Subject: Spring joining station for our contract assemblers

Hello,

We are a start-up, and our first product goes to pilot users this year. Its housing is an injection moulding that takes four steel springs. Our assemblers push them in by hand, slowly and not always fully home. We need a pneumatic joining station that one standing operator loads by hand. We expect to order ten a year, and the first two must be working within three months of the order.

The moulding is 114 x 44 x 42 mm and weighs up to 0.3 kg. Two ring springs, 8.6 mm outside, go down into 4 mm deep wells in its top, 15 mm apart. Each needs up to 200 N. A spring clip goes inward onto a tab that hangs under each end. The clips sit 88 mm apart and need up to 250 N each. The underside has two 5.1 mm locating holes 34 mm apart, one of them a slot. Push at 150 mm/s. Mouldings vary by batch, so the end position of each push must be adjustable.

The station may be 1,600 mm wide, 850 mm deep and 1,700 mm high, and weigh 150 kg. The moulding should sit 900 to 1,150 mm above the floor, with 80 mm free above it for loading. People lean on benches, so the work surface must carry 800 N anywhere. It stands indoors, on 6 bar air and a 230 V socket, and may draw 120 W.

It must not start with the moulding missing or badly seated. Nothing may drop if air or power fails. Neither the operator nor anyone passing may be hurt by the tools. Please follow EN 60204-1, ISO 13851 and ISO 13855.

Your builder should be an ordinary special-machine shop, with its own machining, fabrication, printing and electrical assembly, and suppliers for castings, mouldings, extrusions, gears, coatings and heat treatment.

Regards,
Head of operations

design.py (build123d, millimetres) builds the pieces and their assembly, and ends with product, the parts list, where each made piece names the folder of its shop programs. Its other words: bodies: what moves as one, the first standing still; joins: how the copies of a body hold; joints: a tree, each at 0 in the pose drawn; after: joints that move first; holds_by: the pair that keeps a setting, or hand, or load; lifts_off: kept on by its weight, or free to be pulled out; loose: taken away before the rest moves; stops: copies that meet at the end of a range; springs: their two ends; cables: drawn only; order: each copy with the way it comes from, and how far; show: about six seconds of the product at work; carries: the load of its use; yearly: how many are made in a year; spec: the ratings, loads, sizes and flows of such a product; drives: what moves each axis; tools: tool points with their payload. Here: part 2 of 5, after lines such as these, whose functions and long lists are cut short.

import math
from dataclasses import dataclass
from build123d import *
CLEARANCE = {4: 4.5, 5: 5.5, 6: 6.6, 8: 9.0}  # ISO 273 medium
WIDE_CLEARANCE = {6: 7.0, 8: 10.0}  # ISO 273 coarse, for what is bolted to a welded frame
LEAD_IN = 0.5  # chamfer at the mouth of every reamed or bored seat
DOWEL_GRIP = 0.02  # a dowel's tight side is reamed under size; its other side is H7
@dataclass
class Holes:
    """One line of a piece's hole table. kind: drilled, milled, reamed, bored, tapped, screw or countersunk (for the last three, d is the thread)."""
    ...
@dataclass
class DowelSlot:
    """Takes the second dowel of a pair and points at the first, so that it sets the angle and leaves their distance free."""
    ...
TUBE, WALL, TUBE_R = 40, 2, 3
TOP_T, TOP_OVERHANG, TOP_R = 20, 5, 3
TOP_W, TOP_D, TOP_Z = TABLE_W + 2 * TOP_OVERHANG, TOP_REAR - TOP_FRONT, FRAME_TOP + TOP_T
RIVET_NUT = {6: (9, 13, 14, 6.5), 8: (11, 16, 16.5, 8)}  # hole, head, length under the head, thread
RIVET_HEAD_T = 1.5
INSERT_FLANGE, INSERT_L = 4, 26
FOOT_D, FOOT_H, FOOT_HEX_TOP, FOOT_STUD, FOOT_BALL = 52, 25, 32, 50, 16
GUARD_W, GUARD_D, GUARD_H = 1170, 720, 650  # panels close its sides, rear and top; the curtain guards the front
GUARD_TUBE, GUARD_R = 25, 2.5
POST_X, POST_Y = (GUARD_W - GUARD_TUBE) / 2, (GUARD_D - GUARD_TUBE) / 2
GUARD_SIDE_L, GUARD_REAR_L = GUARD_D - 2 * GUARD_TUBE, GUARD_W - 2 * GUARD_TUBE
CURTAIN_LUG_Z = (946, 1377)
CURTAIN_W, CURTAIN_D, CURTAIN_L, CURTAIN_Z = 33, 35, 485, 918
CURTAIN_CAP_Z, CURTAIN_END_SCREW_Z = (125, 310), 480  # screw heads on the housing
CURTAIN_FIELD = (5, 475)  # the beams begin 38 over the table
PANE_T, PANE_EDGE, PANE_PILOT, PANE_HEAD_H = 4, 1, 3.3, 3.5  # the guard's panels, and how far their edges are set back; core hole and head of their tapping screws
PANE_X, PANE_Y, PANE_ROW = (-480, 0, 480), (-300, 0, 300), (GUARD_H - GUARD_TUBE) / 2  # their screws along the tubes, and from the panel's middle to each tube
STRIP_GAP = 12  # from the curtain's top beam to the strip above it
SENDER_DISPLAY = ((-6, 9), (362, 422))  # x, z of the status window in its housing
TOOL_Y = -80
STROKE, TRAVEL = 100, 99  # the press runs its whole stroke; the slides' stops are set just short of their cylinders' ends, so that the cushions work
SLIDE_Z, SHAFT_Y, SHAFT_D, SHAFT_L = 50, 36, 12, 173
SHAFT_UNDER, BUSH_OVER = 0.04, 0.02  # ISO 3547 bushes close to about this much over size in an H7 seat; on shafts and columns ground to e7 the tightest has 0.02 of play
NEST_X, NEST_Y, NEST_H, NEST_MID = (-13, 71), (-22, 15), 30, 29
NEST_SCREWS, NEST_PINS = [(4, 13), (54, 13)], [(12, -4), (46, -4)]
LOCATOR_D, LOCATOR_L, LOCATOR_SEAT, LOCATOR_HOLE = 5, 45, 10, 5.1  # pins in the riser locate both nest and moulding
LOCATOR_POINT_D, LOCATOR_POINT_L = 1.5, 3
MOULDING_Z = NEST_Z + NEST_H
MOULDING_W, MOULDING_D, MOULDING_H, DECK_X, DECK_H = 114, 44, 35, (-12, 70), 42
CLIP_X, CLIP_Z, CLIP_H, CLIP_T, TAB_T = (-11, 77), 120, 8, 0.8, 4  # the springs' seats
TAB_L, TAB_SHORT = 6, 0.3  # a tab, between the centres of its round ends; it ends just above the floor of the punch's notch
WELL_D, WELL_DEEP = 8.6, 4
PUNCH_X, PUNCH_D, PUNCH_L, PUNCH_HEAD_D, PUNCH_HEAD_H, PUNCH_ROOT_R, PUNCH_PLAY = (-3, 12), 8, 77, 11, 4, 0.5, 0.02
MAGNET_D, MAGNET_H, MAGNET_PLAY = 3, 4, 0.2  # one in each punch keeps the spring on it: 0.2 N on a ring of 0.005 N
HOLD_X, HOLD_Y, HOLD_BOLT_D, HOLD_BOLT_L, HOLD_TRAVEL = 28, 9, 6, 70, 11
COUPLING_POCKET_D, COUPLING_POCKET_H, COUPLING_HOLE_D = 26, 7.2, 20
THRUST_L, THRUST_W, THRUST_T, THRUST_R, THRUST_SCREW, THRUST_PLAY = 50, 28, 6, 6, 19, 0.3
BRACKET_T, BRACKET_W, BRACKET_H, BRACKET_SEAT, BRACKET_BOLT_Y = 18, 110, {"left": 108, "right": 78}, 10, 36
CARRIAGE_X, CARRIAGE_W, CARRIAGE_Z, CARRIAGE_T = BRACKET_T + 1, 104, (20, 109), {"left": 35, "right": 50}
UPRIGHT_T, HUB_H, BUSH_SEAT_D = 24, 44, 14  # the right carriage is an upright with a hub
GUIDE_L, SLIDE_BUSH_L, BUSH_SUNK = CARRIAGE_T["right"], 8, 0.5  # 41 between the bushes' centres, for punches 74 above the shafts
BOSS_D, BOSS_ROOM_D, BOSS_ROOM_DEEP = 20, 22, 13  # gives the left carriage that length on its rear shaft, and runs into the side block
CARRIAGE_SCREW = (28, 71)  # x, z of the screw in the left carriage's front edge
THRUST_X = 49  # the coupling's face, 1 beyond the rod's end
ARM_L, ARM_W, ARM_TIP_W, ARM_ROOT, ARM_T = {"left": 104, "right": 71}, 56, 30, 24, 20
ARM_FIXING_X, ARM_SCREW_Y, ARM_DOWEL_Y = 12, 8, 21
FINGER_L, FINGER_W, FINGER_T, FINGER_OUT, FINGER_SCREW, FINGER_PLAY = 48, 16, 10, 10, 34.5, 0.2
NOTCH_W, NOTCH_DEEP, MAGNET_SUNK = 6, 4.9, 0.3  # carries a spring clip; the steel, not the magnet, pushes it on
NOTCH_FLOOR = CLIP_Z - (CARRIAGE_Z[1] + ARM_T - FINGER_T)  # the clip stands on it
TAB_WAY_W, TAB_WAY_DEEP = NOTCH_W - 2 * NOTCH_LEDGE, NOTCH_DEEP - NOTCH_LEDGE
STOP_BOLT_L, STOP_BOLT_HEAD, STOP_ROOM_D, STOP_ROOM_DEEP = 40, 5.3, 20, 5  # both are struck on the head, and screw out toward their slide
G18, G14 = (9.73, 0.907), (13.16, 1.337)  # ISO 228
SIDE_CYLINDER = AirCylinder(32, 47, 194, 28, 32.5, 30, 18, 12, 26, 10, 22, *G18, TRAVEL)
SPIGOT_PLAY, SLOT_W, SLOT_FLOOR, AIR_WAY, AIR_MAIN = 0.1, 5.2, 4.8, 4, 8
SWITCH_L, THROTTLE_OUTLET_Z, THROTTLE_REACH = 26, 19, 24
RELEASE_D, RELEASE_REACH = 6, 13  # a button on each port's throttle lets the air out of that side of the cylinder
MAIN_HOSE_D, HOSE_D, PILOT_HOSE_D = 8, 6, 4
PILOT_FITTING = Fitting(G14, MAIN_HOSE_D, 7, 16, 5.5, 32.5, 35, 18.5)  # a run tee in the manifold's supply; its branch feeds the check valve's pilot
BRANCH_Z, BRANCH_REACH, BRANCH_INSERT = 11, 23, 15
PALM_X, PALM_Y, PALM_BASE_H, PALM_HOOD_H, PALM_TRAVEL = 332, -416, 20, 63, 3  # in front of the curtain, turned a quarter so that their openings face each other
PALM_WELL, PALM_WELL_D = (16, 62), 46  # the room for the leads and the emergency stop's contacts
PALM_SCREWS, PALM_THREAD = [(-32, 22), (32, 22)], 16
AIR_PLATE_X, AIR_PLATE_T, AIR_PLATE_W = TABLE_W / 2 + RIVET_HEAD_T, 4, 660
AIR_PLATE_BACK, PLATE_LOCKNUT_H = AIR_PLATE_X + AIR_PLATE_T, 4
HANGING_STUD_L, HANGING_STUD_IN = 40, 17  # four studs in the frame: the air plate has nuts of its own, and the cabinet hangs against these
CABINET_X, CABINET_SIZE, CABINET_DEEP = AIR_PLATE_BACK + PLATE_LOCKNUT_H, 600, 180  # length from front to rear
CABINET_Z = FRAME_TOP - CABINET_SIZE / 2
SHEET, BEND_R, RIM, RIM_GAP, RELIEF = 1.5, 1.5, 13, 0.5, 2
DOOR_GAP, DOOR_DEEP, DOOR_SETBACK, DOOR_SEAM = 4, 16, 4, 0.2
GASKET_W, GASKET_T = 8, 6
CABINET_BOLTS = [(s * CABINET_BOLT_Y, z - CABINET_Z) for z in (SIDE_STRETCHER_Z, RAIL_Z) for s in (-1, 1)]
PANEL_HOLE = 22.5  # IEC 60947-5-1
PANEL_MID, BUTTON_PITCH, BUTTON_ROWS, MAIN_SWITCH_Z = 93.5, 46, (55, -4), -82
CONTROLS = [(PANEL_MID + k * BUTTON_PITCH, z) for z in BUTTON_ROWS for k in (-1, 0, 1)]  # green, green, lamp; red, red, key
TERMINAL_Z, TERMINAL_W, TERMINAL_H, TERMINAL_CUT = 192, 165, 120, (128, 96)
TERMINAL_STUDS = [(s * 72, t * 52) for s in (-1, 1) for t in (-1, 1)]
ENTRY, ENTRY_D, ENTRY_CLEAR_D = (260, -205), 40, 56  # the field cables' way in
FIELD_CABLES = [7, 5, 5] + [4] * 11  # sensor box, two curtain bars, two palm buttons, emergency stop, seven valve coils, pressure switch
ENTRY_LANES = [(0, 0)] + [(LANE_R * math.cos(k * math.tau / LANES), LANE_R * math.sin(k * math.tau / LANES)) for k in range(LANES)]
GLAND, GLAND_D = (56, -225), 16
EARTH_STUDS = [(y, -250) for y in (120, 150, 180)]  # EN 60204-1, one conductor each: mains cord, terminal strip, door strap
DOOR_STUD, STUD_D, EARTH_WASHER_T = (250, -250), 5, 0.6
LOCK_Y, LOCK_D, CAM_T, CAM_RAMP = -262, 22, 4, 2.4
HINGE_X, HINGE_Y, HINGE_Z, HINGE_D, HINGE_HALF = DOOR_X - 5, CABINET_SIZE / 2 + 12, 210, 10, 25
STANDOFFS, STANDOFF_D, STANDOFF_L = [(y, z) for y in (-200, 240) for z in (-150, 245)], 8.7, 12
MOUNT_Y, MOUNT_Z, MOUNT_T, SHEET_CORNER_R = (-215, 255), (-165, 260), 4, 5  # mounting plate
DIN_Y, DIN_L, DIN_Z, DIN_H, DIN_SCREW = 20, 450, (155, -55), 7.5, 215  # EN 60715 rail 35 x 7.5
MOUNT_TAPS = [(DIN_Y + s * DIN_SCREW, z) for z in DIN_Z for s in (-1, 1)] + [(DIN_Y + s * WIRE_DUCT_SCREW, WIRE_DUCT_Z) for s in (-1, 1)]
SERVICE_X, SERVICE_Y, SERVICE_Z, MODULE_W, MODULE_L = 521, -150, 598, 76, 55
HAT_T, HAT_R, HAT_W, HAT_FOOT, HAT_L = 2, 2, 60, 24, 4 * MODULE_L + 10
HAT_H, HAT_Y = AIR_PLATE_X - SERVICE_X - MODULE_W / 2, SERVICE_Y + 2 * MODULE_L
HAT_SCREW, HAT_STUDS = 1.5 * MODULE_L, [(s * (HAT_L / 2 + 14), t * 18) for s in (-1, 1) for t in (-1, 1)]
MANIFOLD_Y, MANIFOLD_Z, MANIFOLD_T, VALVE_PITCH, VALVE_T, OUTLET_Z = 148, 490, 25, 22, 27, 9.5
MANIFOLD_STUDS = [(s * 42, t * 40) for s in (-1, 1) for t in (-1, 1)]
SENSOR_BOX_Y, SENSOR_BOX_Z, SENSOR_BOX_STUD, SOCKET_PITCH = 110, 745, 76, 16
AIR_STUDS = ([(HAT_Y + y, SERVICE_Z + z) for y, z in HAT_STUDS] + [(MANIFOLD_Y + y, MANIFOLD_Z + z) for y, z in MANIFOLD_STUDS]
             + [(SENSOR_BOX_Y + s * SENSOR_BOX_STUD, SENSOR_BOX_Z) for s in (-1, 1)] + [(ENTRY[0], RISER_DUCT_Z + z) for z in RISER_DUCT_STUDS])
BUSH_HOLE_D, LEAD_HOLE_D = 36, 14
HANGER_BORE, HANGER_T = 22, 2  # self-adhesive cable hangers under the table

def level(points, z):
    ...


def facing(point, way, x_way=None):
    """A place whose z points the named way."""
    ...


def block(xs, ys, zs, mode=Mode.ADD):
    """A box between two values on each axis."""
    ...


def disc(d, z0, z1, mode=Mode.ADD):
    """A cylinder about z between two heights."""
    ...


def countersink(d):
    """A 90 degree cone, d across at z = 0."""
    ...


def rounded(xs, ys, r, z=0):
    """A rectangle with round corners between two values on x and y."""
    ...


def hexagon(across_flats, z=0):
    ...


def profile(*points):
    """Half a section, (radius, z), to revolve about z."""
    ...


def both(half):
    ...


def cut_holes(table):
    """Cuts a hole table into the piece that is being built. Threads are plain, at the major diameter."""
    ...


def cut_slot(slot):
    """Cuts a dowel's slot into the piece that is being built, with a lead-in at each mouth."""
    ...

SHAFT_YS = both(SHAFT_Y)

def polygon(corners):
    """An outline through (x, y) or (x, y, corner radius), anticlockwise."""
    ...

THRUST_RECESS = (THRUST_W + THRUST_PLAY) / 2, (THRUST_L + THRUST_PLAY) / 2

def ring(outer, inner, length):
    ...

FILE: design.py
# ================================================================ Side slides
BRACKET_HOLES = [
    Holes("screw", "+X", [(BRACKET_T, y, SLIDE_Z + z) for y, z in SIDE_CYLINDER.corners], 6, BRACKET_T, through=True, sunk=6.5),
    Holes("screw", "+X", [(BRACKET_T, y, SLIDE_Z) for y in SHAFT_YS], 6, BRACKET_T, through=True),
    Holes("bored", "+X", [(BRACKET_T, y, SLIDE_Z) for y in SHAFT_YS], SHAFT_D, BRACKET_SEAT),
    Holes("milled", "+X", [(BRACKET_T, 0, SLIDE_Z)], SIDE_CYLINDER.spigot + SPIGOT_PLAY, BRACKET_T, through=True),  # ISO 15552 spigot
    Holes("tapped", "-Z", [(BRACKET_T / 2, y, 0) for y in both(BRACKET_BOLT_Y)], 8, 17),
]


def bracket(side):
    with BuildPart() as piece:
        block((0, BRACKET_T), both(BRACKET_W / 2), (0, BRACKET_H[side]))
        cut_holes(BRACKET_HOLES)
    return piece.part


def make_left_bracket():
    return bracket("left")


def make_right_bracket():
    return bracket("right")


THRUST_FLOOR = THRUST_X - CARRIAGE_X  # from the carriage's back
CARRIAGE_RECESS = both(THRUST_RECESS[1]), [SLIDE_Z + z for z in both(THRUST_RECESS[0])]
HUB_Z = [SLIDE_Z + z for z in both(HUB_H / 2)]
BUSH_ENDS = BUSH_SUNK, GUIDE_L - BUSH_SUNK - SLIDE_BUSH_L
SLIDE_BUSHES = {  # x, y; the first two go in from the carriage's back. The left one's front bush only keeps it from turning
    "left": [((CARRIAGE_T["left"] - SLIDE_BUSH_L) / 2, -SHAFT_Y)] + [(x, SHAFT_Y) for x in BUSH_ENDS],
    "right": [(x, y) for x in BUSH_ENDS for y in SHAFT_YS],
}


def carriage_holes(side):
    thick, top = CARRIAGE_T[side], CARRIAGE_Z[1]
    if side == "left":
        own = [Holes("tapped", "-Y", [(CARRIAGE_SCREW[0], -CARRIAGE_W / 2, CARRIAGE_SCREW[1])], 4, 8),
               *[Holes("bored", "-X", [(0, y, SLIDE_Z)], BUSH_SEAT_D, length, through=True) for y, length in zip(SHAFT_YS, (thick, GUIDE_L))]]
    else:
        own = [Holes("bored", "+X", [(thick, y, SLIDE_Z) for y in SHAFT_YS], BUSH_SEAT_D, thick, through=True)]
    return own + [
        Holes("milled", "+X", [(THRUST_FLOOR, 0, SLIDE_Z)], COUPLING_POCKET_D, COUPLING_POCKET_H),
        Holes("milled", "-X", [(0, 0, SLIDE_Z)], COUPLING_HOLE_D, THRUST_FLOOR - COUPLING_POCKET_H, through=True),
        Holes("tapped", "+X", [(THRUST_FLOOR, y, SLIDE_Z) for y in both(THRUST_SCREW)], 4, 12),
        Holes("tapped", "+Z", [(ARM_FIXING_X, y, top) for y in both(ARM_SCREW_Y)], 6, 14),
        Holes("reamed", "+Z", [(ARM_FIXING_X, y, top) for y in both(ARM_DOWEL_Y)], 6 - DOWEL_GRIP, 12),
    ]


def carriage(side):
    thick = CARRIAGE_T[side]
    with BuildPart() as piece:
        block((0, thick if side == "left" else UPRIGHT_T), both(CARRIAGE_W / 2), CARRIAGE_Z)
        if side == "right":
            block((UPRIGHT_T, thick), both(CARRIAGE_W / 2), HUB_Z)
        else:
            with Locations(facing((0, SHAFT_Y, SLIDE_Z), "+X")):
                disc(BOSS_D, thick, GUIDE_L)
        extrude(Plane.YZ.offset(THRUST_FLOOR) * rounded(*CARRIAGE_RECESS, THRUST_R), thick - THRUST_FLOOR, mode=Mode.SUBTRACT)
        cut_holes(carriage_holes(side))
    return piece.part


def make_left_carriage():
    return carriage("left")


def make_right_carriage():
    return carriage("right")


def arm_outline(side):
    tip = ARM_L[side]
    return [(0, -ARM_W / 2, 2), (ARM_ROOT, -ARM_W / 2), (tip, -ARM_TIP_W / 2, 3), (tip, ARM_TIP_W / 2, 3), (ARM_ROOT, ARM_W / 2), (0, ARM_W / 2, 2)]


def finger_slot(side):
    """From the seat that takes the punch's thrust to beyond the tip."""
    return ARM_L[side] + FINGER_OUT - FINGER_L, ARM_L[side] + FINGER_W


ARM_SLOT = DowelSlot("-Z", [(ARM_FIXING_X, y, 0) for y in both(ARM_DOWEL_Y)], 6, 13)  # across the thrust, so that both dowels carry it


def arm_holes(side):
    return [
        Holes("screw", "+Z", [(ARM_FIXING_X, y, ARM_T) for y in both(ARM_SCREW_Y)], 6, ARM_T, through=True, sunk=6.5),
        Holes("reamed", "-Z", ARM_SLOT.pair[:1], ARM_SLOT.d, ARM_T, through=True),
        Holes("tapped", "+Z", [(ARM_L[side] + FINGER_OUT - FINGER_SCREW, 0, ARM_T - FINGER_T)], 6, ARM_T - FINGER_T, through=True),
    ]


FINGER_HEEL_R = 5


def arm(side):
    with BuildPart() as piece:
        extrude(polygon(arm_outline(side)), ARM_T)
        extrude(rounded(finger_slot(side), both(FINGER_W / 2), FINGER_HEEL_R, ARM_T), -FINGER_T, mode=Mode.SUBTRACT)
        cut_holes(arm_holes(side))
        cut_slot(ARM_SLOT)
    return piece.part


def make_left_arm():
    return arm("left")


def make_right_arm():
    return arm("right")


FINGER_HALF = (FINGER_W - FINGER_PLAY) / 2
FINGER_OUTLINE = [(-FINGER_L, -FINGER_HALF, FINGER_HEEL_R + 1), (0, -FINGER_HALF, 1), (0, FINGER_HALF, 1), (-FINGER_L, FINGER_HALF, FINGER_HEEL_R + 1)]
SIDE_PUNCH_HOLES = [Holes("screw", "+Z", [(-FINGER_SCREW, 0, FINGER_T)], 6, FINGER_T, through=True)]
MAGNET_FLOOR = NOTCH_DEEP + MAGNET_SUNK + MAGNET_H  # from the nose


def make_side_punch():
    """The notch in its nose, at x = 0, takes the bow of a spring clip and keeps its legs pointing at the tab; a ledge sets the clip's height, and lets the tab pass."""
    with BuildPart() as piece:
        extrude(polygon(FINGER_OUTLINE), FINGER_T)
        with BuildSketch(Plane.XY.offset(NOTCH_FLOOR)):
            SlotOverall(2 * NOTCH_DEEP, NOTCH_W)
        extrude(amount=FINGER_T, mode=Mode.SUBTRACT)
        with BuildSketch():
            SlotOverall(2 * TAB_WAY_DEEP, TAB_WAY_W)
        extrude(amount=NOTCH_FLOOR, mode=Mode.SUBTRACT)
        with Locations(facing((0, 0, FINGER_T / 2), "+X")):
            disc(MAGNET_D + MAGNET_PLAY, -MAGNET_FLOOR, 0, Mode.SUBTRACT)
        cut_holes(SIDE_PUNCH_HOLES)
    return piece.part


# ================================================================ Sheet metal
BEND_OUT = BEND_R + SHEET
HALF = CABINET_SIZE / 2
SHELL_BACK_HOLES = ([(p, WIDE_CLEARANCE[8]) for p in CABINET_BOLTS] + [(p, STANDOFF_D) for p in STANDOFFS] + [(ENTRY, ENTRY_D)] + [(p, STUD_D) for p in EARTH_STUDS])
SHELL_FRONT_HOLES = ([(p, PANEL_HOLE) for p in CONTROLS + [(PANEL_MID, MAIN_SWITCH_Z)]] + [((PANEL_MID + x, TERMINAL_Z + z), CLEARANCE[4]) for x, z in TERMINAL_STUDS])


def make_cabinet_shell():
    """Back, front and rear wall and two rims, from one blank."""
    with BuildPart() as piece:
        with BuildSketch():
            with Locations((CABINET_DEEP / 2, 0)):
                RectangleRounded(CABINET_DEEP, CABINET_SIZE, BEND_OUT)
                RectangleRounded(CABINET_DEEP - 2 * SHEET, CABINET_SIZE - 2 * SHEET, BEND_R, mode=Mode.SUBTRACT)
            with Locations((CABINET_DEEP, 0)):
                Rectangle(4 * SHEET, CABINET_SIZE - 2 * RIM, mode=Mode.SUBTRACT)
        extrude(amount=HALF, both=True)
        cut_holes([Holes("drilled", "-X", [(0, y, z)], d, SHEET, through=True) for (y, z), d in SHELL_BACK_HOLES])
        cut_holes([Holes("drilled", "-Y", [(x, -HALF, z)], d, SHEET, through=True) for (x, z), d in SHELL_FRONT_HOLES])
        block([PANEL_MID + x for x in both(TERMINAL_CUT[0] / 2)], (-HALF, SHEET - HALF), [TERMINAL_Z + z for z in both(TERMINAL_CUT[1] / 2)], Mode.SUBTRACT)
    return piece.part


def flange_section(edge, high):
    """A bend and its leg, standing up at x = edge."""
    with BuildSketch(Plane.XZ) as sketch:
        with Locations((edge - BEND_OUT, BEND_OUT)):
            Circle(BEND_OUT)
            Circle(BEND_R, mode=Mode.SUBTRACT)
            Rectangle(BEND_OUT, BEND_OUT, align=(Align.MIN, Align.MAX), mode=Mode.INTERSECT)
        with Locations((edge, BEND_OUT)):
            Rectangle(SHEET, high - BEND_OUT, align=(Align.MAX, Align.MIN))
    return sketch.sketch


END_RIM_HALF, END_RELIEF_X = HALF - RIM - RIM_GAP, CABINET_DEEP - BEND_OUT - RELIEF


def cabinet_end(holes):
    """Welded in between the shell's walls; its outer face is at z = 0."""
    with BuildPart() as piece:
        extrude(rounded((SHEET, CABINET_DEEP - SHEET), both(HALF - SHEET), BEND_R), SHEET)
        block((END_RELIEF_X, CABINET_DEEP), both(END_RIM_HALF + RELIEF), (0, SHEET), Mode.SUBTRACT)
        block((END_RELIEF_X, CABINET_DEEP - BEND_OUT), both(END_RIM_HALF), (0, SHEET))
        extrude(flange_section(CABINET_DEEP, RIM), END_RIM_HALF, both=True)
        cut_holes([Holes("drilled", "-Z", level([p], 0), d, SHEET, through=True) for p, d in holes])
    return piece.part


FLOOR_HOLES = [(GLAND, GLAND_D + 0.5)]
DOOR_FLAT = HALF - DOOR_SETBACK - BEND_OUT
DOOR_LEG = DOOR_FLAT + BEND_R - DOOR_SEAM  # half a flange's length; corner seams and bend reliefs of door and cabinet are welded shut but drawn open
DOOR_HOLES = [((LOCK_Y, 0), PANEL_HOLE), ((DOOR_STUD[0], -DOOR_STUD[1]), STUD_D)]


def make_cabinet_roof():
    return cabinet_end([])


def make_cabinet_floor():
    return cabinet_end(FLOOR_HOLES)


def make_door():
    """A pan with its outer face at z = 0; the edges of its flanges press into the gasket."""
    with BuildPart() as piece:
        block(both(DOOR_FLAT), both(DOOR_FLAT), (0, SHEET))
        for turn in range(0, 360, 90):
            extrude(Rot(0, 0, turn) * flange_section(HALF - DOOR_SETBACK, DOOR_DEEP), DOOR_FLAT, both=True)
        with PolarLocations(HALF - DOOR_SETBACK, 4):
            block((-SHEET, 0), both(DOOR_LEG), (BEND_OUT, DOOR_DEEP))
        cut_holes([Holes("drilled", "-Z", level([p], 0), d, SHEET, through=True) for p, d in DOOR_HOLES])
    return piece.part


def flat_plate(xs, ys, thick, holes):
    with BuildPart() as piece:
        extrude(rounded(xs, ys, SHEET_CORNER_R), thick)
        cut_holes([Holes("drilled", "-Z", level([p], 0), d, thick, through=True) for p, d in holes])
    return piece.part


MOUNT_HOLES = [(p, CLEARANCE[6]) for p in STANDOFFS]
AIR_PLATE_SIZE = both(AIR_PLATE_W / 2), (-HALF, HALF - 3)  # it stays clear of the tabletop
AIR_PLATE_HOLES = [(p, WIDE_CLEARANCE[8]) for p in CABINET_BOLTS] + [(ENTRY, ENTRY_CLEAR_D)]
AIR_STUD_HOLES = [(y, z - CABINET_Z) for y, z in AIR_STUDS]


def make_mounting_plate():
    return flat_plate(MOUNT_Y, MOUNT_Z, MOUNT_T, MOUNT_HOLES + [(p, 4) for p in MOUNT_TAPS])


def make_air_plate():
    return flat_plate(*AIR_PLATE_SIZE, AIR_PLATE_T, AIR_PLATE_HOLES + [(p, STUD_D) for p in AIR_STUD_HOLES])


SIDE_PANE_SCREWS = [(y, z) for z in both(PANE_ROW) for y in PANE_Y]
REAR_PANE_SCREWS = [(x, z) for z in both(PANE_ROW) for x in PANE_X]
TOP_PANE_SCREWS = [(x, y) for y in both(POST_Y) for x in PANE_X]
STRIP_SCREWS = [(x, 0) for x in PANE_X]


def pane(xs, ys, screws):
    """A polycarbonate sheet; its holes leave it room to grow in warmth."""
    return flat_plate(xs, ys, PANE_T, [(p, CLEARANCE[5]) for p in screws])


def make_side_panel():
    return pane(both(GUARD_D / 2 - PANE_EDGE), both(GUARD_H / 2 - PANE_EDGE), SIDE_PANE_SCREWS)


def make_rear_panel():
    return pane(both(GUARD_W / 2 - PANE_EDGE), both(GUARD_H / 2 - PANE_EDGE), REAR_PANE_SCREWS)


def make_top_panel():
    return pane(both(GUARD_W / 2 - PANE_EDGE), both(GUARD_D / 2 - PANE_EDGE), TOP_PANE_SCREWS)


def make_front_strip():
    """Hangs behind the front beam, down to the curtain; its y points down."""
    return pane(both(GUARD_REAR_L / 2 - 2 * PANE_EDGE), (PANE_EDGE - GUARD_TUBE / 2, GUARD_TOP_Z - CURTAIN_Z - CURTAIN_FIELD[1] - STRIP_GAP), STRIP_SCREWS)


def make_service_bracket():
    """A hat section; the face that carries the service unit is at z = 0."""
    a, foot, t, inner, outer = HAT_L / 2, HAT_L / 2 + HAT_FOOT, HAT_T, HAT_R, HAT_R + HAT_T
    under = [(a, 0, outer), (a, HAT_H - t, inner), (foot, HAT_H - t)]
    over = [(foot, HAT_H), (a - t, HAT_H, outer), (a - t, t, inner)]
    half = under + over
    with BuildPart() as piece:
        extrude(Plane.XZ * polygon(half + [(-x, *rest) for x, *rest in reversed(half)]), HAT_W / 2, both=True)
        cut_holes([Holes("screw", "-Z", [(x, 0, 0) for x in both(HAT_SCREW)], 5, t, through=True), Holes("screw", "+Z", level(HAT_STUDS, HAT_H), 5, t, through=True)])
    return piece.part


# ================================================================ Standard parts
HEAD_D = {4: 7, 5: 8.5, 6: 10, 8: 13}
KEY = {4: 3, 5: 4, 6: 5, 8: 6}
FLATS = {4: 7, 5: 8, 6: 10, 8: 13, 10: 16, 12: 18}
NUT_H, THIN_NUT_H = {4: 3.2, 5: 4.7, 8: 6.8}, {8: PLATE_LOCKNUT_H, 10: 5, 12: 6}


def shank(d, length):
    """A screw's shank, from z = 0 down."""
    c = min(0.12 * d, 0.6)
    return profile((0, 0), (0, -length), (d / 2 - c, -length), (d / 2, c - length), (d / 2, 0))


def make_cap_screw(d, length):  # ISO 4762
    with BuildPart() as screw:
        disc(HEAD_D[d], 0, d)
        chamfer(screw.edges().sort_by(Axis.Z)[-1], d / 12)
        revolve(shank(d, length), Axis.Z)
        extrude(hexagon(KEY[d], d), -0.55 * d, mode=Mode.SUBTRACT)
    return screw.part


def make_button_screw(d, length):  # ISO 7380
    with BuildPart() as screw:
        revolve(profile((0, 0), (0.95 * d, 0), (0.95 * d, 0.08 * d), (0.86 * d, 0.22 * d), (0.39 * d, 0.55 * d), (0, 0.55 * d)), Axis.Z)
        revolve(shank(d, length), Axis.Z)
        extrude(hexagon(0.6 * d, 0.55 * d), -0.3 * d, mode=Mode.SUBTRACT)
    return screw.part


def make_countersunk_screw():  # ISO 10642 M4 x 16
    with BuildPart() as screw:
        revolve(profile((0, 0), (0, -2.48), (2, -2.48), (4.48, 0)), Axis.Z)
        revolve(shank(4, 16), Axis.Z)
        extrude(hexagon(2.5), -1.8, mode=Mode.SUBTRACT)
    return screw.part


def make_tapping_screw():  # 4.2 x 9.5
    with BuildPart() as screw:
        revolve(profile((0, -9.5), (0.4, -9.5), (2.1, -6.1), (2.1, 0), (4, 0), (4, 2), (2.6, 3.5), (0, 3.5)), Axis.Z)
    return screw.part


def make_stop_bolt():  # ISO 8676
    with BuildPart() as bolt:
        extrude(hexagon(FLATS[8]), STOP_BOLT_HEAD)
        revolve(shank(8, STOP_BOLT_L), Axis.Z)
    return bolt.part


def make_shoulder_screw():  # ISO 7379; the shoulder's end is at z = 0
    with BuildPart() as screw:
        revolve(shank(5, 9.5), Axis.Z)
        disc(HOLD_BOLT_D - 0.04, 0, HOLD_BOLT_L)
        disc(10, HOLD_BOLT_L, HOLD_BOLT_L + 4.5)
        extrude(hexagon(3, HOLD_BOLT_L + 4.5), -2.4, mode=Mode.SUBTRACT)
    return screw.part


def make_nut(d, high):  # ISO 4032, ISO 4035
    r, c = FLATS[d] / 2, 0.06 * FLATS[d]
    with BuildPart() as nut:
        extrude(hexagon(FLATS[d]), high)
        revolve(profile((d / 2, 0), (r, 0), (1.16 * r, c), (1.16 * r, high - c), (r, high), (d / 2, high)), Axis.Z, mode=Mode.INTERSECT)
    return nut.part


def make_pin(d, length):  # ISO 2338 dowels and disc magnets
    with BuildPart() as pin:
        disc(d, 0, length)
        chamfer(pin.edges().filter_by(GeomType.CIRCLE), d / 10)
    return pin.part


def make_locating_pin():
    r, c, root = LOCATOR_D / 2, LOCATOR_D / 10, LOCATOR_L - LOCATOR_POINT_L
    with BuildPart() as pin:
        revolve(profile((0, 0), (r - c, 0), (r, c), (r, root), (LOCATOR_POINT_D / 2, LOCATOR_L), (0, LOCATOR_L)), Axis.Z)
    return pin.part


def make_hanging_stud():  # DIN 976
    with BuildPart() as stud:
        revolve(shank(8, HANGING_STUD_L), Axis.Z)
    return stud.part


def make_stud():
    with BuildPart() as stud:
        disc(STUD_D, 0, 16)
        chamfer(stud.edges().sort_by(Axis.Z)[-1], 0.6)
    return stud.part


def make_rivet_nut(d):
    hole, head, length, thread = RIVET_NUT[d]
    with BuildPart() as nut:
        disc(head, 0, RIVET_HEAD_T)
        disc(hole, -length, 0)
        disc(d, -length, 0, Mode.SUBTRACT)
        disc(d + 1, thread - length, RIVET_HEAD_T, Mode.SUBTRACT)
    return nut.part


def make_bush(bore, length):
    """A wrapped, PTFE-lined bush as pressed in: 0.06 of running play on its e7 shaft."""
    with BuildPart() as bush:
        disc(bore + 2, 0, length)
        chamfer(bush.edges().filter_by(GeomType.CIRCLE), 0.3)
        disc(bore + BUSH_OVER, 0, length, Mode.SUBTRACT)
    return bush.part


def make_tube_insert():
    with BuildPart() as insert:
        extrude(rounded(both(TUBE / 2), both(TUBE / 2), TUBE_R), -INSERT_FLANGE)
        extrude(rounded(both(TUBE / 2 - WALL), both(TUBE / 2 - WALL), TUBE_R - WALL), INSERT_L)
        disc(12, -INSERT_FLANGE, INSERT_L, Mode.SUBTRACT)
    return insert.part


FOOT_BALL_Z = FOOT_H - 8


def make_foot_stud():
    with BuildPart() as stud:
        disc(12, FOOT_HEX_TOP, FOOT_HEX_TOP + FOOT_STUD)
        extrude(hexagon(14, FOOT_HEX_TOP), -5)
        disc(9, FOOT_BALL_Z, FOOT_HEX_TOP)
        with Locations((0, 0, FOOT_BALL_Z)):
            Sphere(FOOT_BALL / 2)
    return stud.part


def make_foot_base():
    with BuildPart() as base:
        revolve(profile((0, 0), (FOOT_D / 2, 0), (FOOT_D / 2, 7), (FOOT_D / 2 - 4, 13), (15, 20), (13, FOOT_H), (7, FOOT_H), (7, FOOT_BALL_Z), (0, FOOT_BALL_Z)), Axis.Z)
        with Locations((0, 0, FOOT_BALL_Z)):
            Sphere(FOOT_BALL / 2 + 0.02, mode=Mode.SUBTRACT)
    return base.part


def make_cable_bush():
    with BuildPart() as bush:
        disc(BUSH_HOLE_D + 6, 0, 2)
        disc(BUSH_HOLE_D, 2 - TOP_T, 0)
        disc(BUSH_HOLE_D - 4, -TOP_T, 2, Mode.SUBTRACT)
    return bush.part


def make_hanger(bore):
    """Stuck on z = 0; the lines run along x."""
    with BuildPart() as hanger:
        extrude(rounded(both(bore / 2 + 4), both(bore / 2 + 4), 2), HANGER_T)
        with Locations(facing((0, 0, HANGER_T + bore / 2), "+X")):
            disc(bore + 3, -4, 4)
            disc(bore, -4, 4, Mode.SUBTRACT)
    return hanger.part


# ================================================================ Bought air equipment
def make_cylinder_body(c):
    """The front face is at z = 0, the rod points to +z, the ports face +y."""
    with BuildPart() as body:
        with Locations(*[(0, 0, z) for z in c.ports]):
            Box(c.width, c.width, c.cap)
        fillet(body.edges().filter_by(Axis.Z), c.width / 10)
        with BuildSketch(Plane.XY.offset(-c.cap)):
            RectangleRounded(c.width - 3, c.width - 3, c.width * 0.12)
            with PolarLocations(c.width / 2, 4):
                Rectangle(2 * SLOT_FLOOR, SLOT_W, mode=Mode.SUBTRACT)  # slots for the switches
        extrude(amount=2 * c.cap - c.body)
        disc(c.spigot, 0, c.spigot_h)
        disc(c.spigot, -c.body - 4, -c.body)
        disc(c.bore, c.cap - c.body, -c.cap, Mode.SUBTRACT)
        disc(c.rod + 0.1, -c.cap, c.spigot_h, Mode.SUBTRACT)
        with Locations(*level(c.corners, 0), *level(c.corners, 16 - c.body)):
            disc(6, -16, 0, Mode.SUBTRACT)
        with Locations(*[facing((0, c.width / 2, z), "+Y") for z in c.ports]):
            disc(c.port, -10, 0, Mode.SUBTRACT)
            disc(AIR_WAY, c.bore / 2 - c.width / 2 - AIR_WAY - 1, 0, Mode.SUBTRACT)
        with Locations((0, c.bore / 2 - AIR_WAY / 2 - 0.5, 0)):
            disc(AIR_WAY, *sorted(c.ports), Mode.SUBTRACT)  # from each port into its end of the barrel
        with Locations(*[facing((0, -c.width / 2, z), "-Y") for z in c.ports]):
            disc(6, -2, 0, Mode.SUBTRACT)  # cushion screws
            disc(4.4, -2, -0.5)
    return body.part


def make_cylinder_rod(c):
    with BuildPart() as rod:
        disc(c.bore - 0.1, c.cap - c.body, -c.cap - STROKE)  # piston, with its seal and magnet
        disc(c.rod, -c.cap - STROKE, c.shoulder)
        disc(c.thread, c.shoulder, c.shoulder + c.thread_l)
        chamfer(rod.edges().sort_by(Axis.Z)[-1], 0.8)
        with Locations(*[(x, 0, c.shoulder - 3) for x in both(0.92 * c.rod)]):
            Box(c.rod, c.rod, 6, mode=Mode.SUBTRACT)  # spanner flats
    return rod.part


def make_cylinder_switch():
    """Stands on the slot's floor; the lead leaves along +x."""
    with BuildPart() as switch:
        block(both(SWITCH_L / 2), both(SLOT_W / 2), (0, 4))
        block(both(SWITCH_L / 2), both(4), (4, 12))
        chamfer(switch.edges().group_by(Axis.Z)[-1], 1)
    return switch.part


def make_throttle_screw(port):
    with BuildPart() as screw:
        disc(port, -7, 0)
        extrude(hexagon(round(port) + 4), 9)
        disc(9, 9, 40)
        extrude(hexagon(11, 30), 4)  # locknut
        disc(11, 39, 47)  # knob
        disc(4.5, -7, 8, Mode.SUBTRACT)
    return screw.part


def make_throttle_body(piloted=False):
    with BuildPart() as body:
        disc(19, 9, 30)
        for way, hose in [("+X", HOSE_D)] + [("+Y", PILOT_HOSE_D)] * piloted:
            with Locations(facing((0, 0, THROTTLE_OUTLET_Z), way)):
                disc(hose + 7, 0, THROTTLE_REACH)
                disc(hose, 10, THROTTLE_REACH, Mode.SUBTRACT)
        with Locations(facing((0, 0, THROTTLE_OUTLET_Z), "-X" if piloted else "-Y")):
            disc(RELEASE_D, 0, RELEASE_REACH)
        disc(9, 9, 30, Mode.SUBTRACT)
    return body.part


def make_fitting(f):
    """Drawn in one piece with its release collar."""
    with BuildPart() as fitting:
        disc(f.port[0], -f.thread_l, 0)
        extrude(hexagon(f.flats), f.hex_h)
        disc(f.hose + 5.8, f.hex_h, f.body_h)
        disc(f.hose + 4, f.body_h, f.high)
        disc(f.hose, f.high - f.insert, f.high, Mode.SUBTRACT)
        disc(0.75 * f.hose, -f.thread_l, f.high, Mode.SUBTRACT)
    return fitting.part


def make_pilot_fitting():
    """The branch swivels; it points along -x."""
    with BuildPart() as tee:
        add(make_fitting(PILOT_FITTING))
        with Locations(facing((0, 0, BRANCH_Z), "-X")):
            disc(PILOT_HOSE_D + 5, PILOT_FITTING.hose / 2, BRANCH_REACH)
            disc(PILOT_HOSE_D, BRANCH_REACH - BRANCH_INSERT, BRANCH_REACH, Mode.SUBTRACT)
            disc(0.75 * PILOT_HOSE_D, 0, BRANCH_REACH, Mode.SUBTRACT)
    return tee.part


def make_silencer():
    with BuildPart() as silencer:
        disc(G14[0], -6, 0)
        extrude(hexagon(15), 5)
        revolve(profile((0, 5), (6.5, 5), (5, 22), (0, 22)), Axis.Z)
    return silencer.part


MODULE_Y = [(k + 0.5) * MODULE_L for k in range(4)]  # against the flow: soft-start valve with outlet and pressure switch, dump valve, filter regulator, shut-off valve
M = MODULE_W / 2
SERVICE_PORTS = [((-M, MODULE_Y[0], 0), "-X"), ((0, 4 * MODULE_L, 0), "+Y"), ((0, MODULE_Y[1], -M), "-Z")]  # outlet, inlet, exhaust
SERVICE_TAPS = [((M, 2 * MODULE_L + y, 0), "+X") for y in both(HAT_SCREW)]


BOWL_THREAD, BONNET_THREAD, ARMATURE_THREAD = (40, 1.5), (36, 1.5), (10, 1)
SERVICE_SEATS = {  # where each attachment screws in, and its thread
    "Filter bowl": ((0, MODULE_Y[2], -M), "-Z", BOWL_THREAD),
    "Regulator knob": ((-12, MODULE_Y[2], M + 22), "+Z", BONNET_THREAD),
    "Pressure gauge": ((-M, MODULE_Y[2], 8), "-X", G18),
    "Pressure switch": ((-M, MODULE_Y[0], 8 - M), "-X", G18),
    "Dump valve coil": ((0, MODULE_Y[1], M), "+Z", ARMATURE_THREAD),
}
SEAT_DEEP, SHUT_OFF = 8, (0, MODULE_Y[3], M)
DUMP_COIL, PRESSURE_SWITCH = (0, MODULE_Y[1], M + 18), (-M - 14, MODULE_Y[0], -M - 42)

def make_service_body():
    with BuildPart() as body:
        for y in MODULE_Y:
            extrude(rounded(both(M), (y - MODULE_L / 2 + 0.5, y + MODULE_L / 2 - 0.5), 3, -M), MODULE_W)
        block(both(M - 4), (0.5, 4 * MODULE_L), both(M - 4))
        with Locations((-12, MODULE_Y[2], 0)):
            disc(50, M, M + 22)  # the regulator's bonnet ring
        with Locations(SHUT_OFF):
            disc(10, 0, 10)  # the shut-off valve's spindle
        with Locations(facing((6, 0.5, 20), "-Y")):
            disc(8, -3, 0, Mode.SUBTRACT)  # soft-start screw
        for ports, d in ((SERVICE_PORTS, G14[0]), (SERVICE_TAPS, 5)):
            with Locations(*[facing(*port) for port in ports]):
                disc(d, -12, 0, Mode.SUBTRACT)
        for port, length in zip(SERVICE_PORTS, (M + AIR_MAIN / 2, 3.5 * MODULE_L)):
            with Locations(facing(*port)):
                disc(AIR_MAIN, -length, 0, Mode.SUBTRACT)  # the way through, with all three valves open
        for at, way, (d, _) in SERVICE_SEATS.values():
            with Locations(facing(at, way)):
                disc(d, -SEAT_DEEP - 1, 0, Mode.SUBTRACT)
        with Locations((SEAT_DEEP + 2 - M, MODULE_Y[0], 0)):
            disc(AIR_WAY, SERVICE_SEATS["Pressure switch"][0][2], 0, Mode.SUBTRACT)  # the pressure switch reads the outlet
    return body.part


def make_filter_bowl():
    with BuildPart() as bowl:
        disc(46, 0, 95)
        fillet(bowl.edges().sort_by(Axis.Z)[-1], 14)
        disc(12, 95, 112)  # drain
        disc(BOWL_THREAD[0], -SEAT_DEEP, 0)
        disc(34, -SEAT_DEEP, 80, Mode.SUBTRACT)
    return bowl.part


def make_regulator_knob():
    with BuildPart() as knob:
        disc(44, 0, 50)
        fillet(knob.edges().sort_by(Axis.Z)[-1], 3)
        with Locations((0, 0, 18)):
            with PolarLocations(23, 12):
                disc(5, 0, 32, Mode.SUBTRACT)  # grips
        disc(BONNET_THREAD[0], -SEAT_DEEP, 0)
    return knob.part


def make_pressure_gauge():
    with BuildPart() as gauge:
        disc(42, 0, 24)
        disc(37, 22, 24, Mode.SUBTRACT)
        disc(G18[0], -SEAT_DEEP, 0)
    return gauge.part


def make_pressure_switch():
    with BuildPart() as switch:
        block(both(16), (-8, 50), (0, 30))
        disc(G18[0], -SEAT_DEEP, 0)
    return switch.part


def make_dump_coil():
    with BuildPart() as coil:
        block(both(32), both(16), (0, 32))
        fillet(coil.edges().filter_by(Axis.Z), 3)
        disc(ARMATURE_THREAD[0], -SEAT_DEEP, 0)
    return coil.part


def make_shut_off_knob():
    with BuildPart() as knob:
        disc(40, 0, 12)
        block(both(19), both(5), (12, 30))
        disc(10, 0, 10, Mode.SUBTRACT)
    return knob.part


MANIFOLD_HALF, EXHAUST_Y, VALVE_SCREW_Y = 1.5 * VALVE_PITCH + 2, 19, 26
VALVE_TAPS = [(k * VALVE_PITCH, y, MANIFOLD_T) for k in (-1, 0, 1) for y in both(VALVE_SCREW_Y)]
MANIFOLD_PORTS = [((MANIFOLD_HALF, 0, MANIFOLD_T / 2), "+X")] + [((-MANIFOLD_HALF, y, MANIFOLD_T / 2), "-X") for y in both(EXHAUST_Y)]  # supply, two exhausts


def make_manifold():
    """Lies on z = 0, the valves side by side along x."""
    with BuildPart() as body:
        block(both(MANIFOLD_HALF), both(31), (0, MANIFOLD_T))
        for ys in ((-48, -31), (31, 48)):
            block(both(50), ys, (0, 5))  # feet
        with Locations(*level(MANIFOLD_STUDS, 0)):
            disc(CLEARANCE[5], 0, 5, Mode.SUBTRACT)
        with Locations(*[facing(*port) for port in MANIFOLD_PORTS]):
            disc(G14[0], -10, 0, Mode.SUBTRACT)
            disc(AIR_MAIN, 6 - 2 * MANIFOLD_HALF, 0, Mode.SUBTRACT)  # galleries
        with Locations((0, 0, MANIFOLD_T / 2)):
            with GridLocations(VALVE_PITCH, EXHAUST_Y, 3, 3):
                disc(AIR_WAY, 0, MANIFOLD_T / 2, Mode.SUBTRACT)
        with Locations(*VALVE_TAPS):
            disc(4, -10, 0, Mode.SUBTRACT)
    return body.part


COIL_Y, COIL_Z, COIL_THREAD = (-68, -42), 20, (8, 0.75)
COIL_LEAD = (-76, 44)  # y, z of the plug's gland
NEEDLE_X, NEEDLE_D, NEEDLE_SUNK = 5.5, 4, 1  # a slotted throttle screw in each exhaust, beside the hoses


def make_valve_body():
    """A pilot at each end. At rest two springs centre the spool, which shuts all five ports."""
    with BuildPart() as body:
        block(both(9), both(30), (0, VALVE_T))
        fillet(body.edges().filter_by(Axis.Y), 1)
        with PolarLocations(0, 2):
            block(both(8.7), (COIL_Y[1], -30), (11, VALVE_T - 0.5))  # pilot, with its hand button, which doesn't latch
            with Locations((0, -36, 0)):
                disc(5, VALVE_T - 1, VALVE_T + 1.5)
            with Locations(facing((0, COIL_Y[1], COIL_Z), "-Y")):
                disc(COIL_THREAD[0], 0, COIL_Y[1] - COIL_Y[0] + 6)  # armature tube
        with Locations(*[(0, y, VALVE_T) for y in both(OUTLET_Z)]):
            disc(G18[0], -8, 0, Mode.SUBTRACT)
            disc(AIR_WAY, -VALVE_T / 2, 0, Mode.SUBTRACT)
        with Locations(*[(0, y, 0) for y in both(VALVE_SCREW_Y)]):
            disc(CLEARANCE[4], 0, VALVE_T, Mode.SUBTRACT)
        with GridLocations(0, EXHAUST_Y, 1, 3):
            disc(AIR_WAY, 0, VALVE_T / 2, Mode.SUBTRACT)  # supply and exhausts, up to the spool
        with Locations(*[(NEEDLE_X, y, VALVE_T - NEEDLE_SUNK) for y in both(EXHAUST_Y)]):
            disc(NEEDLE_D, 0, NEEDLE_SUNK, Mode.SUBTRACT)
            block(both(0.3), both(1.5), (-1, 0), Mode.SUBTRACT)
    return body.part


def make_valve_coil():
    with BuildPart() as coil:
        block(both(8.8), COIL_Y, (11, 34))
        with Locations(facing((0, COIL_Y[1], COIL_Z), "-Y")):
            disc(COIL_THREAD[0] + 0.2, 0, COIL_Y[1] - COIL_Y[0], Mode.SUBTRACT)
        block(both(8), (-67, -43), (34, 54))  # plug
        with Locations(facing((0, -67, COIL_LEAD[1]), "-Y")):
            disc(12, 0, -67 - COIL_LEAD[0])
    return coil.part


def make_duct(width, high, length, holes=(), side_holes=(), slots=()):
    """A cable duct along x, lying on z = 0, without its lid."""
    with BuildPart() as duct:
        block(both(length / 2), both(width / 2), (0, high - 1.5))
        block(both(length / 2), both(width / 2 - 1.5), (1.5, high - 3), Mode.SUBTRACT)
        block(both(length / 2), both(width / 2 - 2), (1.5, high), Mode.SUBTRACT)  # leaves a lip for the lid's barbs
        for x, d in holes:
            with Locations((x, 0, 0)):
                disc(d, 0, 1.5, Mode.SUBTRACT)
        for x in side_holes:
            with Locations(facing((x, width / 2, high / 2), "+Y")):
                disc(24, -1.5, 0, Mode.SUBTRACT)
        if slots:
            with Locations(*[(x, 0, 0) for x in slots]):
                block(both(5), both(width), (12, high - 6), Mode.SUBTRACT)
    return duct.part


def make_duct_lid(width, high, length):
    with BuildPart() as lid:
        block(both(length / 2), both(width / 2), (high - 1.5, high))
        for s in (-1, 1):
            rib = [(-3.2, -1.5), (-3.2, -6), (-2.2, -6), (-1.5, -3), (-2, -3), (-2, -1.5)]
            extrude(Plane.YZ * polygon([(s * (width / 2 + y), high + z) for y, z in rib[::s]]), length / 2, both=True)
    return lid.part


# ================================================================ Bought electrics
def make_curtain_housing():
    """The beams leave along +x."""
    with BuildPart() as bar:
        extrude(rounded(both(CURTAIN_W / 2), both(CURTAIN_D / 2), 3), CURTAIN_L)
        block((CURTAIN_W / 2 - 2, CURTAIN_W), both(10), CURTAIN_FIELD, Mode.SUBTRACT)
        for y, way in zip(both(CURTAIN_D / 2), ("-Y", "+Y")):
            with Locations(*[facing((0, y, z - CURTAIN_Z), way) for z in CURTAIN_LUG_Z]):
                disc(5, -11, 0, Mode.SUBTRACT)
            with Locations(*[facing((0, y, z), way) for z in CURTAIN_CAP_Z]):
                disc(10, 0, 1)
        with Locations(facing((CURTAIN_W / 2, 0, CURTAIN_END_SCREW_Z), "+X")):
            disc(8, 0, 4)
    return bar.part


def make_sender_display():
    with BuildPart() as display:
        block(SENDER_DISPLAY[0], (-CURTAIN_D / 2 - 0.5, -CURTAIN_D / 2), SENDER_DISPLAY[1])
    return display.part


def make_curtain_window():
    with BuildPart() as window:
        block((CURTAIN_W / 2 - 2, CURTAIN_W / 2), both(10), CURTAIN_FIELD)
    return window.part


def make_palm_base():
    with BuildPart() as base:
        extrude(rounded(both(46), (-36, 92), 14), PALM_BASE_H)
        chamfer(base.edges().group_by(Axis.Z)[-1], 1)
        disc(24.2, 14, PALM_BASE_H, Mode.SUBTRACT)
        disc(31, 4, 14, Mode.SUBTRACT)  # room of the contacts and return spring
        with Locations(PALM_WELL):
            disc(PALM_WELL_D, 0, PALM_BASE_H, Mode.SUBTRACT)
        with Locations(*level(PALM_SCREWS, 0)):
            disc(5, 0, PALM_THREAD, Mode.SUBTRACT)
    return base.part


def make_palm_dome():
    rim = PALM_BASE_H + PALM_TRAVEL
    with BuildPart() as dome:
        with BuildSketch(Plane.XZ):
            with BuildLine():
                Polyline((0, rim + 22), (0, 10), (15, 10), (15, 14), (12, 14), (12, rim), (33, rim))
                ThreePointArc((33, rim), (20, rim + 16), (0, rim + 22))
            make_face()
        revolve(axis=Axis.Z)
    return dome.part


def make_palm_hood(with_hole):
    with BuildPart() as hood:
        extrude(Plane.XZ.offset(3) * polygon([(-45, PALM_BASE_H), (45, PALM_BASE_H), (42, PALM_HOOD_H, 7), (-42, PALM_HOOD_H, 7)]), -91)
        with Locations(facing((0, 0, 12), "+Y")):
            disc(74, -3, 36, Mode.SUBTRACT)  # the arch over the dome
        block(both(38), (39, 85), (PALM_BASE_H, PALM_HOOD_H - 3), Mode.SUBTRACT)
        if with_hole:
            with Locations(PALM_WELL):
                disc(PANEL_HOLE, 0, PALM_HOOD_H, Mode.SUBTRACT)
    return hood.part


def make_stop_collar():
    with BuildPart() as collar:
        disc(22, -14, 0)
        disc(27, 0, 14)
    return collar.part


def make_stop_head():
    with BuildPart() as head:
        revolve(profile((0, 14), (15, 14), (20, 26), (20, 48), (17, 52), (0, 52)), Axis.Z)
        with Locations((0, 0, 26)):
            with PolarLocations(21, 12):
                disc(4, 0, 26, Mode.SUBTRACT)  # grips for the twist release
    return head.part


CONTACT_L = 42


def make_contact_block():
    """The ring nut and the contacts behind a 22 mm device; its face is at z = 0."""
    with BuildPart() as contacts:
        disc(29, -8, 0)
        block(both(14), both(15), (-CONTACT_L, -8))
        disc(22, -15, 0, Mode.SUBTRACT)
        with Locations(*[(x, y, -CONTACT_L) for x in both(7) for y in both(9)]):
            disc(6, 0, 3, Mode.SUBTRACT)  # terminals
    return contacts.part


def make_bezel():
    with BuildPart() as bezel:
        disc(28, 0, 10)
        chamfer(bezel.edges().sort_by(Axis.Z)[-1], 1.2)
        disc(22, -15, 0)
        disc(24, 4, 10, Mode.SUBTRACT)
    return bezel.part


def make_button_cap(high):
    with BuildPart() as cap:
        disc(24, 4, high)
        fillet(cap.edges().sort_by(Axis.Z)[-1], (high - 10) * 0.9)
    return cap.part


KEY_IN = 18


def make_key_switch():
    with BuildPart() as switch:
        add(make_bezel())
        disc(20, 4, 13)  # lock barrel
        block(both(1.05), both(4.05), (13 - KEY_IN, 13), Mode.SUBTRACT)
    return switch.part


KEY_EYE_Z, KEY_RING_R, KEY_RING_WIRE, KEY_RING_DROP = 34, 10, 1.5, 2


def key_blank():
    with BuildPart() as key:
        block(both(1), both(4), (13 - KEY_IN, 20))
        with Locations(facing((0, 0, KEY_EYE_Z - 5), "+X")):
            disc(22, -1, 1)
            with Locations((0, 5, 0)):
                disc(5, -1, 1, Mode.SUBTRACT)
    return key.part


def make_key():
    """The spare key hangs from it on a split ring; the three are drawn as one"""
    middle = KEY_RING_DROP + KEY_RING_R
    with BuildPart() as keys:
        add(key_blank())
        with Locations((0, -middle, KEY_EYE_Z)):
            Torus(KEY_RING_R, KEY_RING_WIRE / 2)
        add(Pos(0, -2 * middle - KEY_EYE_Z, KEY_EYE_Z) * Rot(-90, 0, 0) * key_blank())
    return keys.part


LEGEND_T = 1.5


def make_legend_holder():
    with BuildPart() as holder:
        extrude(polygon([(-15, -15, 14), (15, -15, 14), (15, 35, 1.5), (-15, 35, 1.5)]), LEGEND_T)
        block(both(13), (18, 33), (LEGEND_T, LEGEND_T + 1))
        disc(PANEL_HOLE, 0, LEGEND_T, Mode.SUBTRACT)
    return holder.part


def make_main_switch_plate():
    with BuildPart() as plate:
        extrude(rounded(both(34), both(34), 4), 6)
        disc(22, -14, 0)
    return plate.part


def make_main_switch_knob():
    with BuildPart() as knob:
        revolve(profile((0, 6), (31, 6), (30, 20), (27, 20), (26, 13), (0, 13)), Axis.Z)
        extrude(rounded(both(6), (-34, 26), 4, 10), 24)
        with Locations((0, 0, 13)):
            with PolarLocations(20, 2):
                disc(8, -5, 0, Mode.SUBTRACT)  # for padlocks
    return knob.part


MAIN_SWITCH_L = 62


def make_main_switch_body():
    with BuildPart() as body:
        disc(32, -10, 0)
        extrude(rounded(both(24), both(24), 5, -10), 10 - MAIN_SWITCH_L)
        disc(22, -14, 0, Mode.SUBTRACT)
    return body.part


TERMINAL_FACE, TERMINAL_DEEP = 6, 38
DISPLAY, KEY_FIELDS = ((-44, 44), (18, 37)), ((-55, 4), (-1, 5))  # window; left edge and columns of each key field


def make_terminal_case():
    with BuildPart() as case:
        extrude(rounded(both(TERMINAL_W / 2), both(TERMINAL_H / 2), 4), TERMINAL_FACE)
        chamfer(case.edges().group_by(Axis.Z)[-1], 2)
        block(both(TERMINAL_CUT[0] / 2 - 0.5), both(TERMINAL_CUT[1] / 2 - 0.5), (-TERMINAL_DEEP, 0))
        with Locations(*level(TERMINAL_STUDS, 0)):
            disc(4, -10, 0)
    return case.part


def make_terminal_front():
    with BuildPart() as front:
        block(both(65), (13, 43), (TERMINAL_FACE, TERMINAL_FACE + 0.6))
        block(both(65), (-44, 7), (TERMINAL_FACE, TERMINAL_FACE + 0.6))
    return front.part


def make_terminal_display():
    with BuildPart() as display:
        block(*DISPLAY, (TERMINAL_FACE + 0.6, TERMINAL_FACE + 1))
    return display.part


def make_terminal_keys():
    with BuildPart() as keys:
        for left, columns in KEY_FIELDS:
            block((left - 1, left + 12 * columns - 1), (-42, 6), (TERMINAL_FACE + 0.6, TERMINAL_FACE + 1))
            with Locations((left - 1 + 6 * columns, -18, TERMINAL_FACE + 1.3)):
                with GridLocations(12, 12, columns, 4):
                    Box(10, 10, 0.6)
        with Locations((54, sum(DISPLAY[1]) / 2, TERMINAL_FACE + 0.9)):
            with GridLocations(0, 12, 1, 2):
                Box(10, 8, 0.6)  # two keys beside the display
    return keys.part


def make_sensor(d, length):
    """A threaded proximity sensor that looks along +z from z = 0."""
    with BuildPart() as sensor:
        disc(d, -length, 0)
        chamfer(sensor.edges().sort_by(Axis.Z)[-1], 0.3)
    return sensor.part


SOCKETS = [(k - 3.5) * SOCKET_PITCH for k in range(8)]
SENSOR_BOX_HALF, SOCKET_TOP = SENSOR_BOX_STUD - 9, 28


def make_sensor_box():
    with BuildPart() as box:
        extrude(rounded(both(SENSOR_BOX_STUD + 8), both(15), 4), 5)
        block(both(SENSOR_BOX_HALF), both(15), (5, 20))
        with Locations(*[(x, 0, 0) for x in SOCKETS]):
            disc(10, 20, SOCKET_TOP)
        with Locations(*[(x, 0, 0) for x in both(SENSOR_BOX_STUD)]):
            disc(CLEARANCE[5], 0, 5, Mode.SUBTRACT)
    return box.part


def make_din_rail():
    with BuildPart() as din:
        block(both(DIN_L / 2), both(13.5), (0, DIN_H))
        block(both(DIN_L / 2), both(17.5), (DIN_H - 1, DIN_H))
        block(both(DIN_L / 2), both(12.5), (1, DIN_H), Mode.SUBTRACT)
        with Locations(*[(x, 0, 0) for x in both(DIN_SCREW)]):
            disc(5.2, 0, 1, Mode.SUBTRACT)
    return din.part


# width, height, depth and terminals along each of the top and bottom edges
BREAKER, SUPPLY, PLC, RELAY, FUSE, STRIP = (36, 85, 68, 2), (55, 125, 105, 5), (200, 100, 72, 24), (22.5, 100, 112, 3), (10, 70, 55, 1), (210, 62, 55, 35)


def make_din_module(width, high, deep, poles):
    """Clipped on a rail whose face is at z = 0."""
    with BuildPart() as module:
        block(both(width / 2), both(high / 2), (-3, 0.9 * deep))
        block(both(width / 2), both(min(22.5, high / 4)), (0.9 * deep, deep))
        block(both(width), both(17.5), (-3, 0), Mode.SUBTRACT)
        places = [(k - (poles - 1) / 2) * width / poles for k in range(poles)]
        with Locations(*[(x, y, 0.9 * deep) for x in places for y in both(high / 2 - 5)]):
            disc(3.6, -2, 0, Mode.SUBTRACT)  # terminal screws
    return module.part


def make_gland():
    with BuildPart() as gland:
        disc(GLAND_D, -9, 0)
        extrude(hexagon(19), 5)
        disc(15, 5, 10)
        extrude(hexagon(19, 10), 9)
        disc(15, 19, 23)
        disc(8, -9, 23, Mode.SUBTRACT)
    return gland.part


def make_ring_nut(d, flats, high=5):
    with BuildPart() as nut:
        extrude(hexagon(flats), high)
        disc(d, 0, high, Mode.SUBTRACT)
    return nut.part


def make_grommet():
    with BuildPart() as grommet:
        disc(ENTRY_D + 6, -2.5, SHEET + 2.5)
        disc(ENTRY_D + 6, 0, SHEET, Mode.SUBTRACT)
        disc(ENTRY_D, 0, SHEET)
        for lane, d in zip(ENTRY_LANES, FIELD_CABLES):
            with Locations(lane):
                disc(d, -2.5, SHEET + 2.5, Mode.SUBTRACT)  # each way grips and seals its cable
    return grommet.part


def make_mains_plug():
    """CEE 7/7; the cord leaves along +z."""
    with BuildPart() as plug:
        revolve(profile((0, -50), (18, -50), (18, -30), (12, -14), (6, -10), (5.5, 0), (0, 0)), Axis.Z)
        with Locations(*[(x, 0, 0) for x in both(9.5)]):
            disc(4.8, -69, -50)
    return plug.part


def make_hinge_half(side):
    """side -1: the cabinet's half, under z = 0, with the pin; side 1: the door's half."""
    wall, zs = CABINET_SIZE / 2 - HINGE_Y, sorted((0, side * HINGE_HALF))
    with BuildPart() as half:
        disc(HINGE_D, *zs)
        if side < 0:
            block((-29, -18), (wall, -2), zs)  # the foot on the rear wall
            block((-29, 0), (-5, -2), zs)
            disc(5.9, 0, 18)
        else:
            block((-10, 2), (wall - DOOR_SETBACK, wall - 1), zs)  # the foot on the door's flange
            block(both(2), (wall - DOOR_SETBACK, 0), zs)
            disc(6, 0, 20, Mode.SUBTRACT)
    return half.part


LOCK_GRIP = DOOR_GAP + DOOR_DEEP + SHEET  # the door's face to the back of the rim
CAM_NIB = 4


def make_lock_housing():
    with BuildPart() as housing:
        disc(28, 0, 4)
        disc(LOCK_D, 1 - LOCK_GRIP, 0)
        disc(12, -LOCK_GRIP, 4, Mode.SUBTRACT)
        disc(16, -4, 4, Mode.SUBTRACT)
        disc(16, -14, -10, Mode.SUBTRACT)
        block((-CAM_NIB / 2, LOCK_D), (-CAM_NIB / 2, LOCK_D), (-LOCK_GRIP, 3.5 - LOCK_GRIP), Mode.SUBTRACT)  # the quarter that the cam's nib turns through
    return housing.part


def make_lock_spindle():
    with BuildPart() as spindle:
        disc(11.9, -LOCK_GRIP, -4)
        disc(15.8, -13.95, -10.05)
        block(both(4), both(4), (-LOCK_GRIP - CAM_T, 3))  # square for the key, and for the cam
        disc(5, -LOCK_GRIP - CAM_T, -LOCK_GRIP + 7, Mode.SUBTRACT)
    return spindle.part


def make_lock_cam():
    with BuildPart() as cam:
        extrude(rounded((-32, 10), both(8), 6, -LOCK_GRIP), -CAM_T)
        block((6.5, 10), both(CAM_NIB / 2), (-LOCK_GRIP, 3 - LOCK_GRIP))
        for s in (-1, 1):  # ramps that draw the door onto its gasket
            ramp = [(s * 1.5, -LOCK_GRIP), (s * 8, -LOCK_GRIP - CAM_RAMP), (s * 8, -LOCK_GRIP)]
            extrude(Plane.YZ.offset(-13) * polygon(ramp[::s]), -20, mode=Mode.SUBTRACT)
        block(both(4), both(4), (-LOCK_GRIP - CAM_T, -LOCK_GRIP), Mode.SUBTRACT)
    return cam.part


def make_door_gasket():
    """Stuck on the cabinet's rim, at its free height; the door squeezes it by a third."""
    outer = HALF - BEND_OUT
    with BuildPart() as gasket:
        block(both(outer), both(outer), (0, GASKET_T))
        block(both(outer - GASKET_W), both(outer - GASKET_W), (0, GASKET_T), Mode.SUBTRACT)
    return gasket.part


# ================================================================ The work: a moulding, with its springs where the punches leave them
def make_moulding():
    xs, ys = [NEST_MID + x for x in both(MOULDING_W / 2)], both(MOULDING_D / 2)
    with BuildPart() as moulding:
        extrude(rounded(xs, ys, 6), MOULDING_H)
        fillet(moulding.edges().group_by(Axis.Z)[-1], 3)
        extrude(rounded(DECK_X, both(MOULDING_D / 2 - 4), 5, MOULDING_H), DECK_H - MOULDING_H)
        for x, inward in zip(CLIP_X, (1, -1)):  # the tabs that take the clips
            with BuildSketch():
                with Locations((x + inward * TAB_L / 2, 0)):
                    SlotCenterToCenter(TAB_L, TAB_T)
            extrude(amount=CLIP_Z + TAB_SHORT - MOULDING_Z)
        with Locations(*[(x, 0, DECK_H) for x in PUNCH_X]):
            disc(WELL_D, -WELL_DEEP, 0, Mode.SUBTRACT)
            countersink(WELL_D + 2 * LEAD_IN)
        with Locations(NEST_PINS[0]):
            disc(LOCATOR_HOLE, 0, 8, Mode.SUBTRACT)  # four-way locator
        with BuildSketch():
            with Locations(NEST_PINS[1]):
                SlotCenterToCenter(2, LOCATOR_HOLE)  # two-way locator
        extrude(amount=8, mode=Mode.SUBTRACT)
    return moulding.part


def make_spring_clip():
    with BuildPart() as clip:
        for width, mode in ((TAB_T + 2 * CLIP_T, Mode.ADD), (TAB_T, Mode.SUBTRACT)):
            disc(width, 0, CLIP_H, mode)
            block((0, 5), both(width / 2), (0, CLIP_H), mode)
    return clip.part


def make_ring_spring():
    return ring(WELL_D, WELL_D - 3, WELL_DEEP - 2.1)


# ================================================================ Places
def station(z):
    """The tooling's frame at a height over the tabletop."""
    return Pos(0, TOOL_Y, TOP_Z + z)
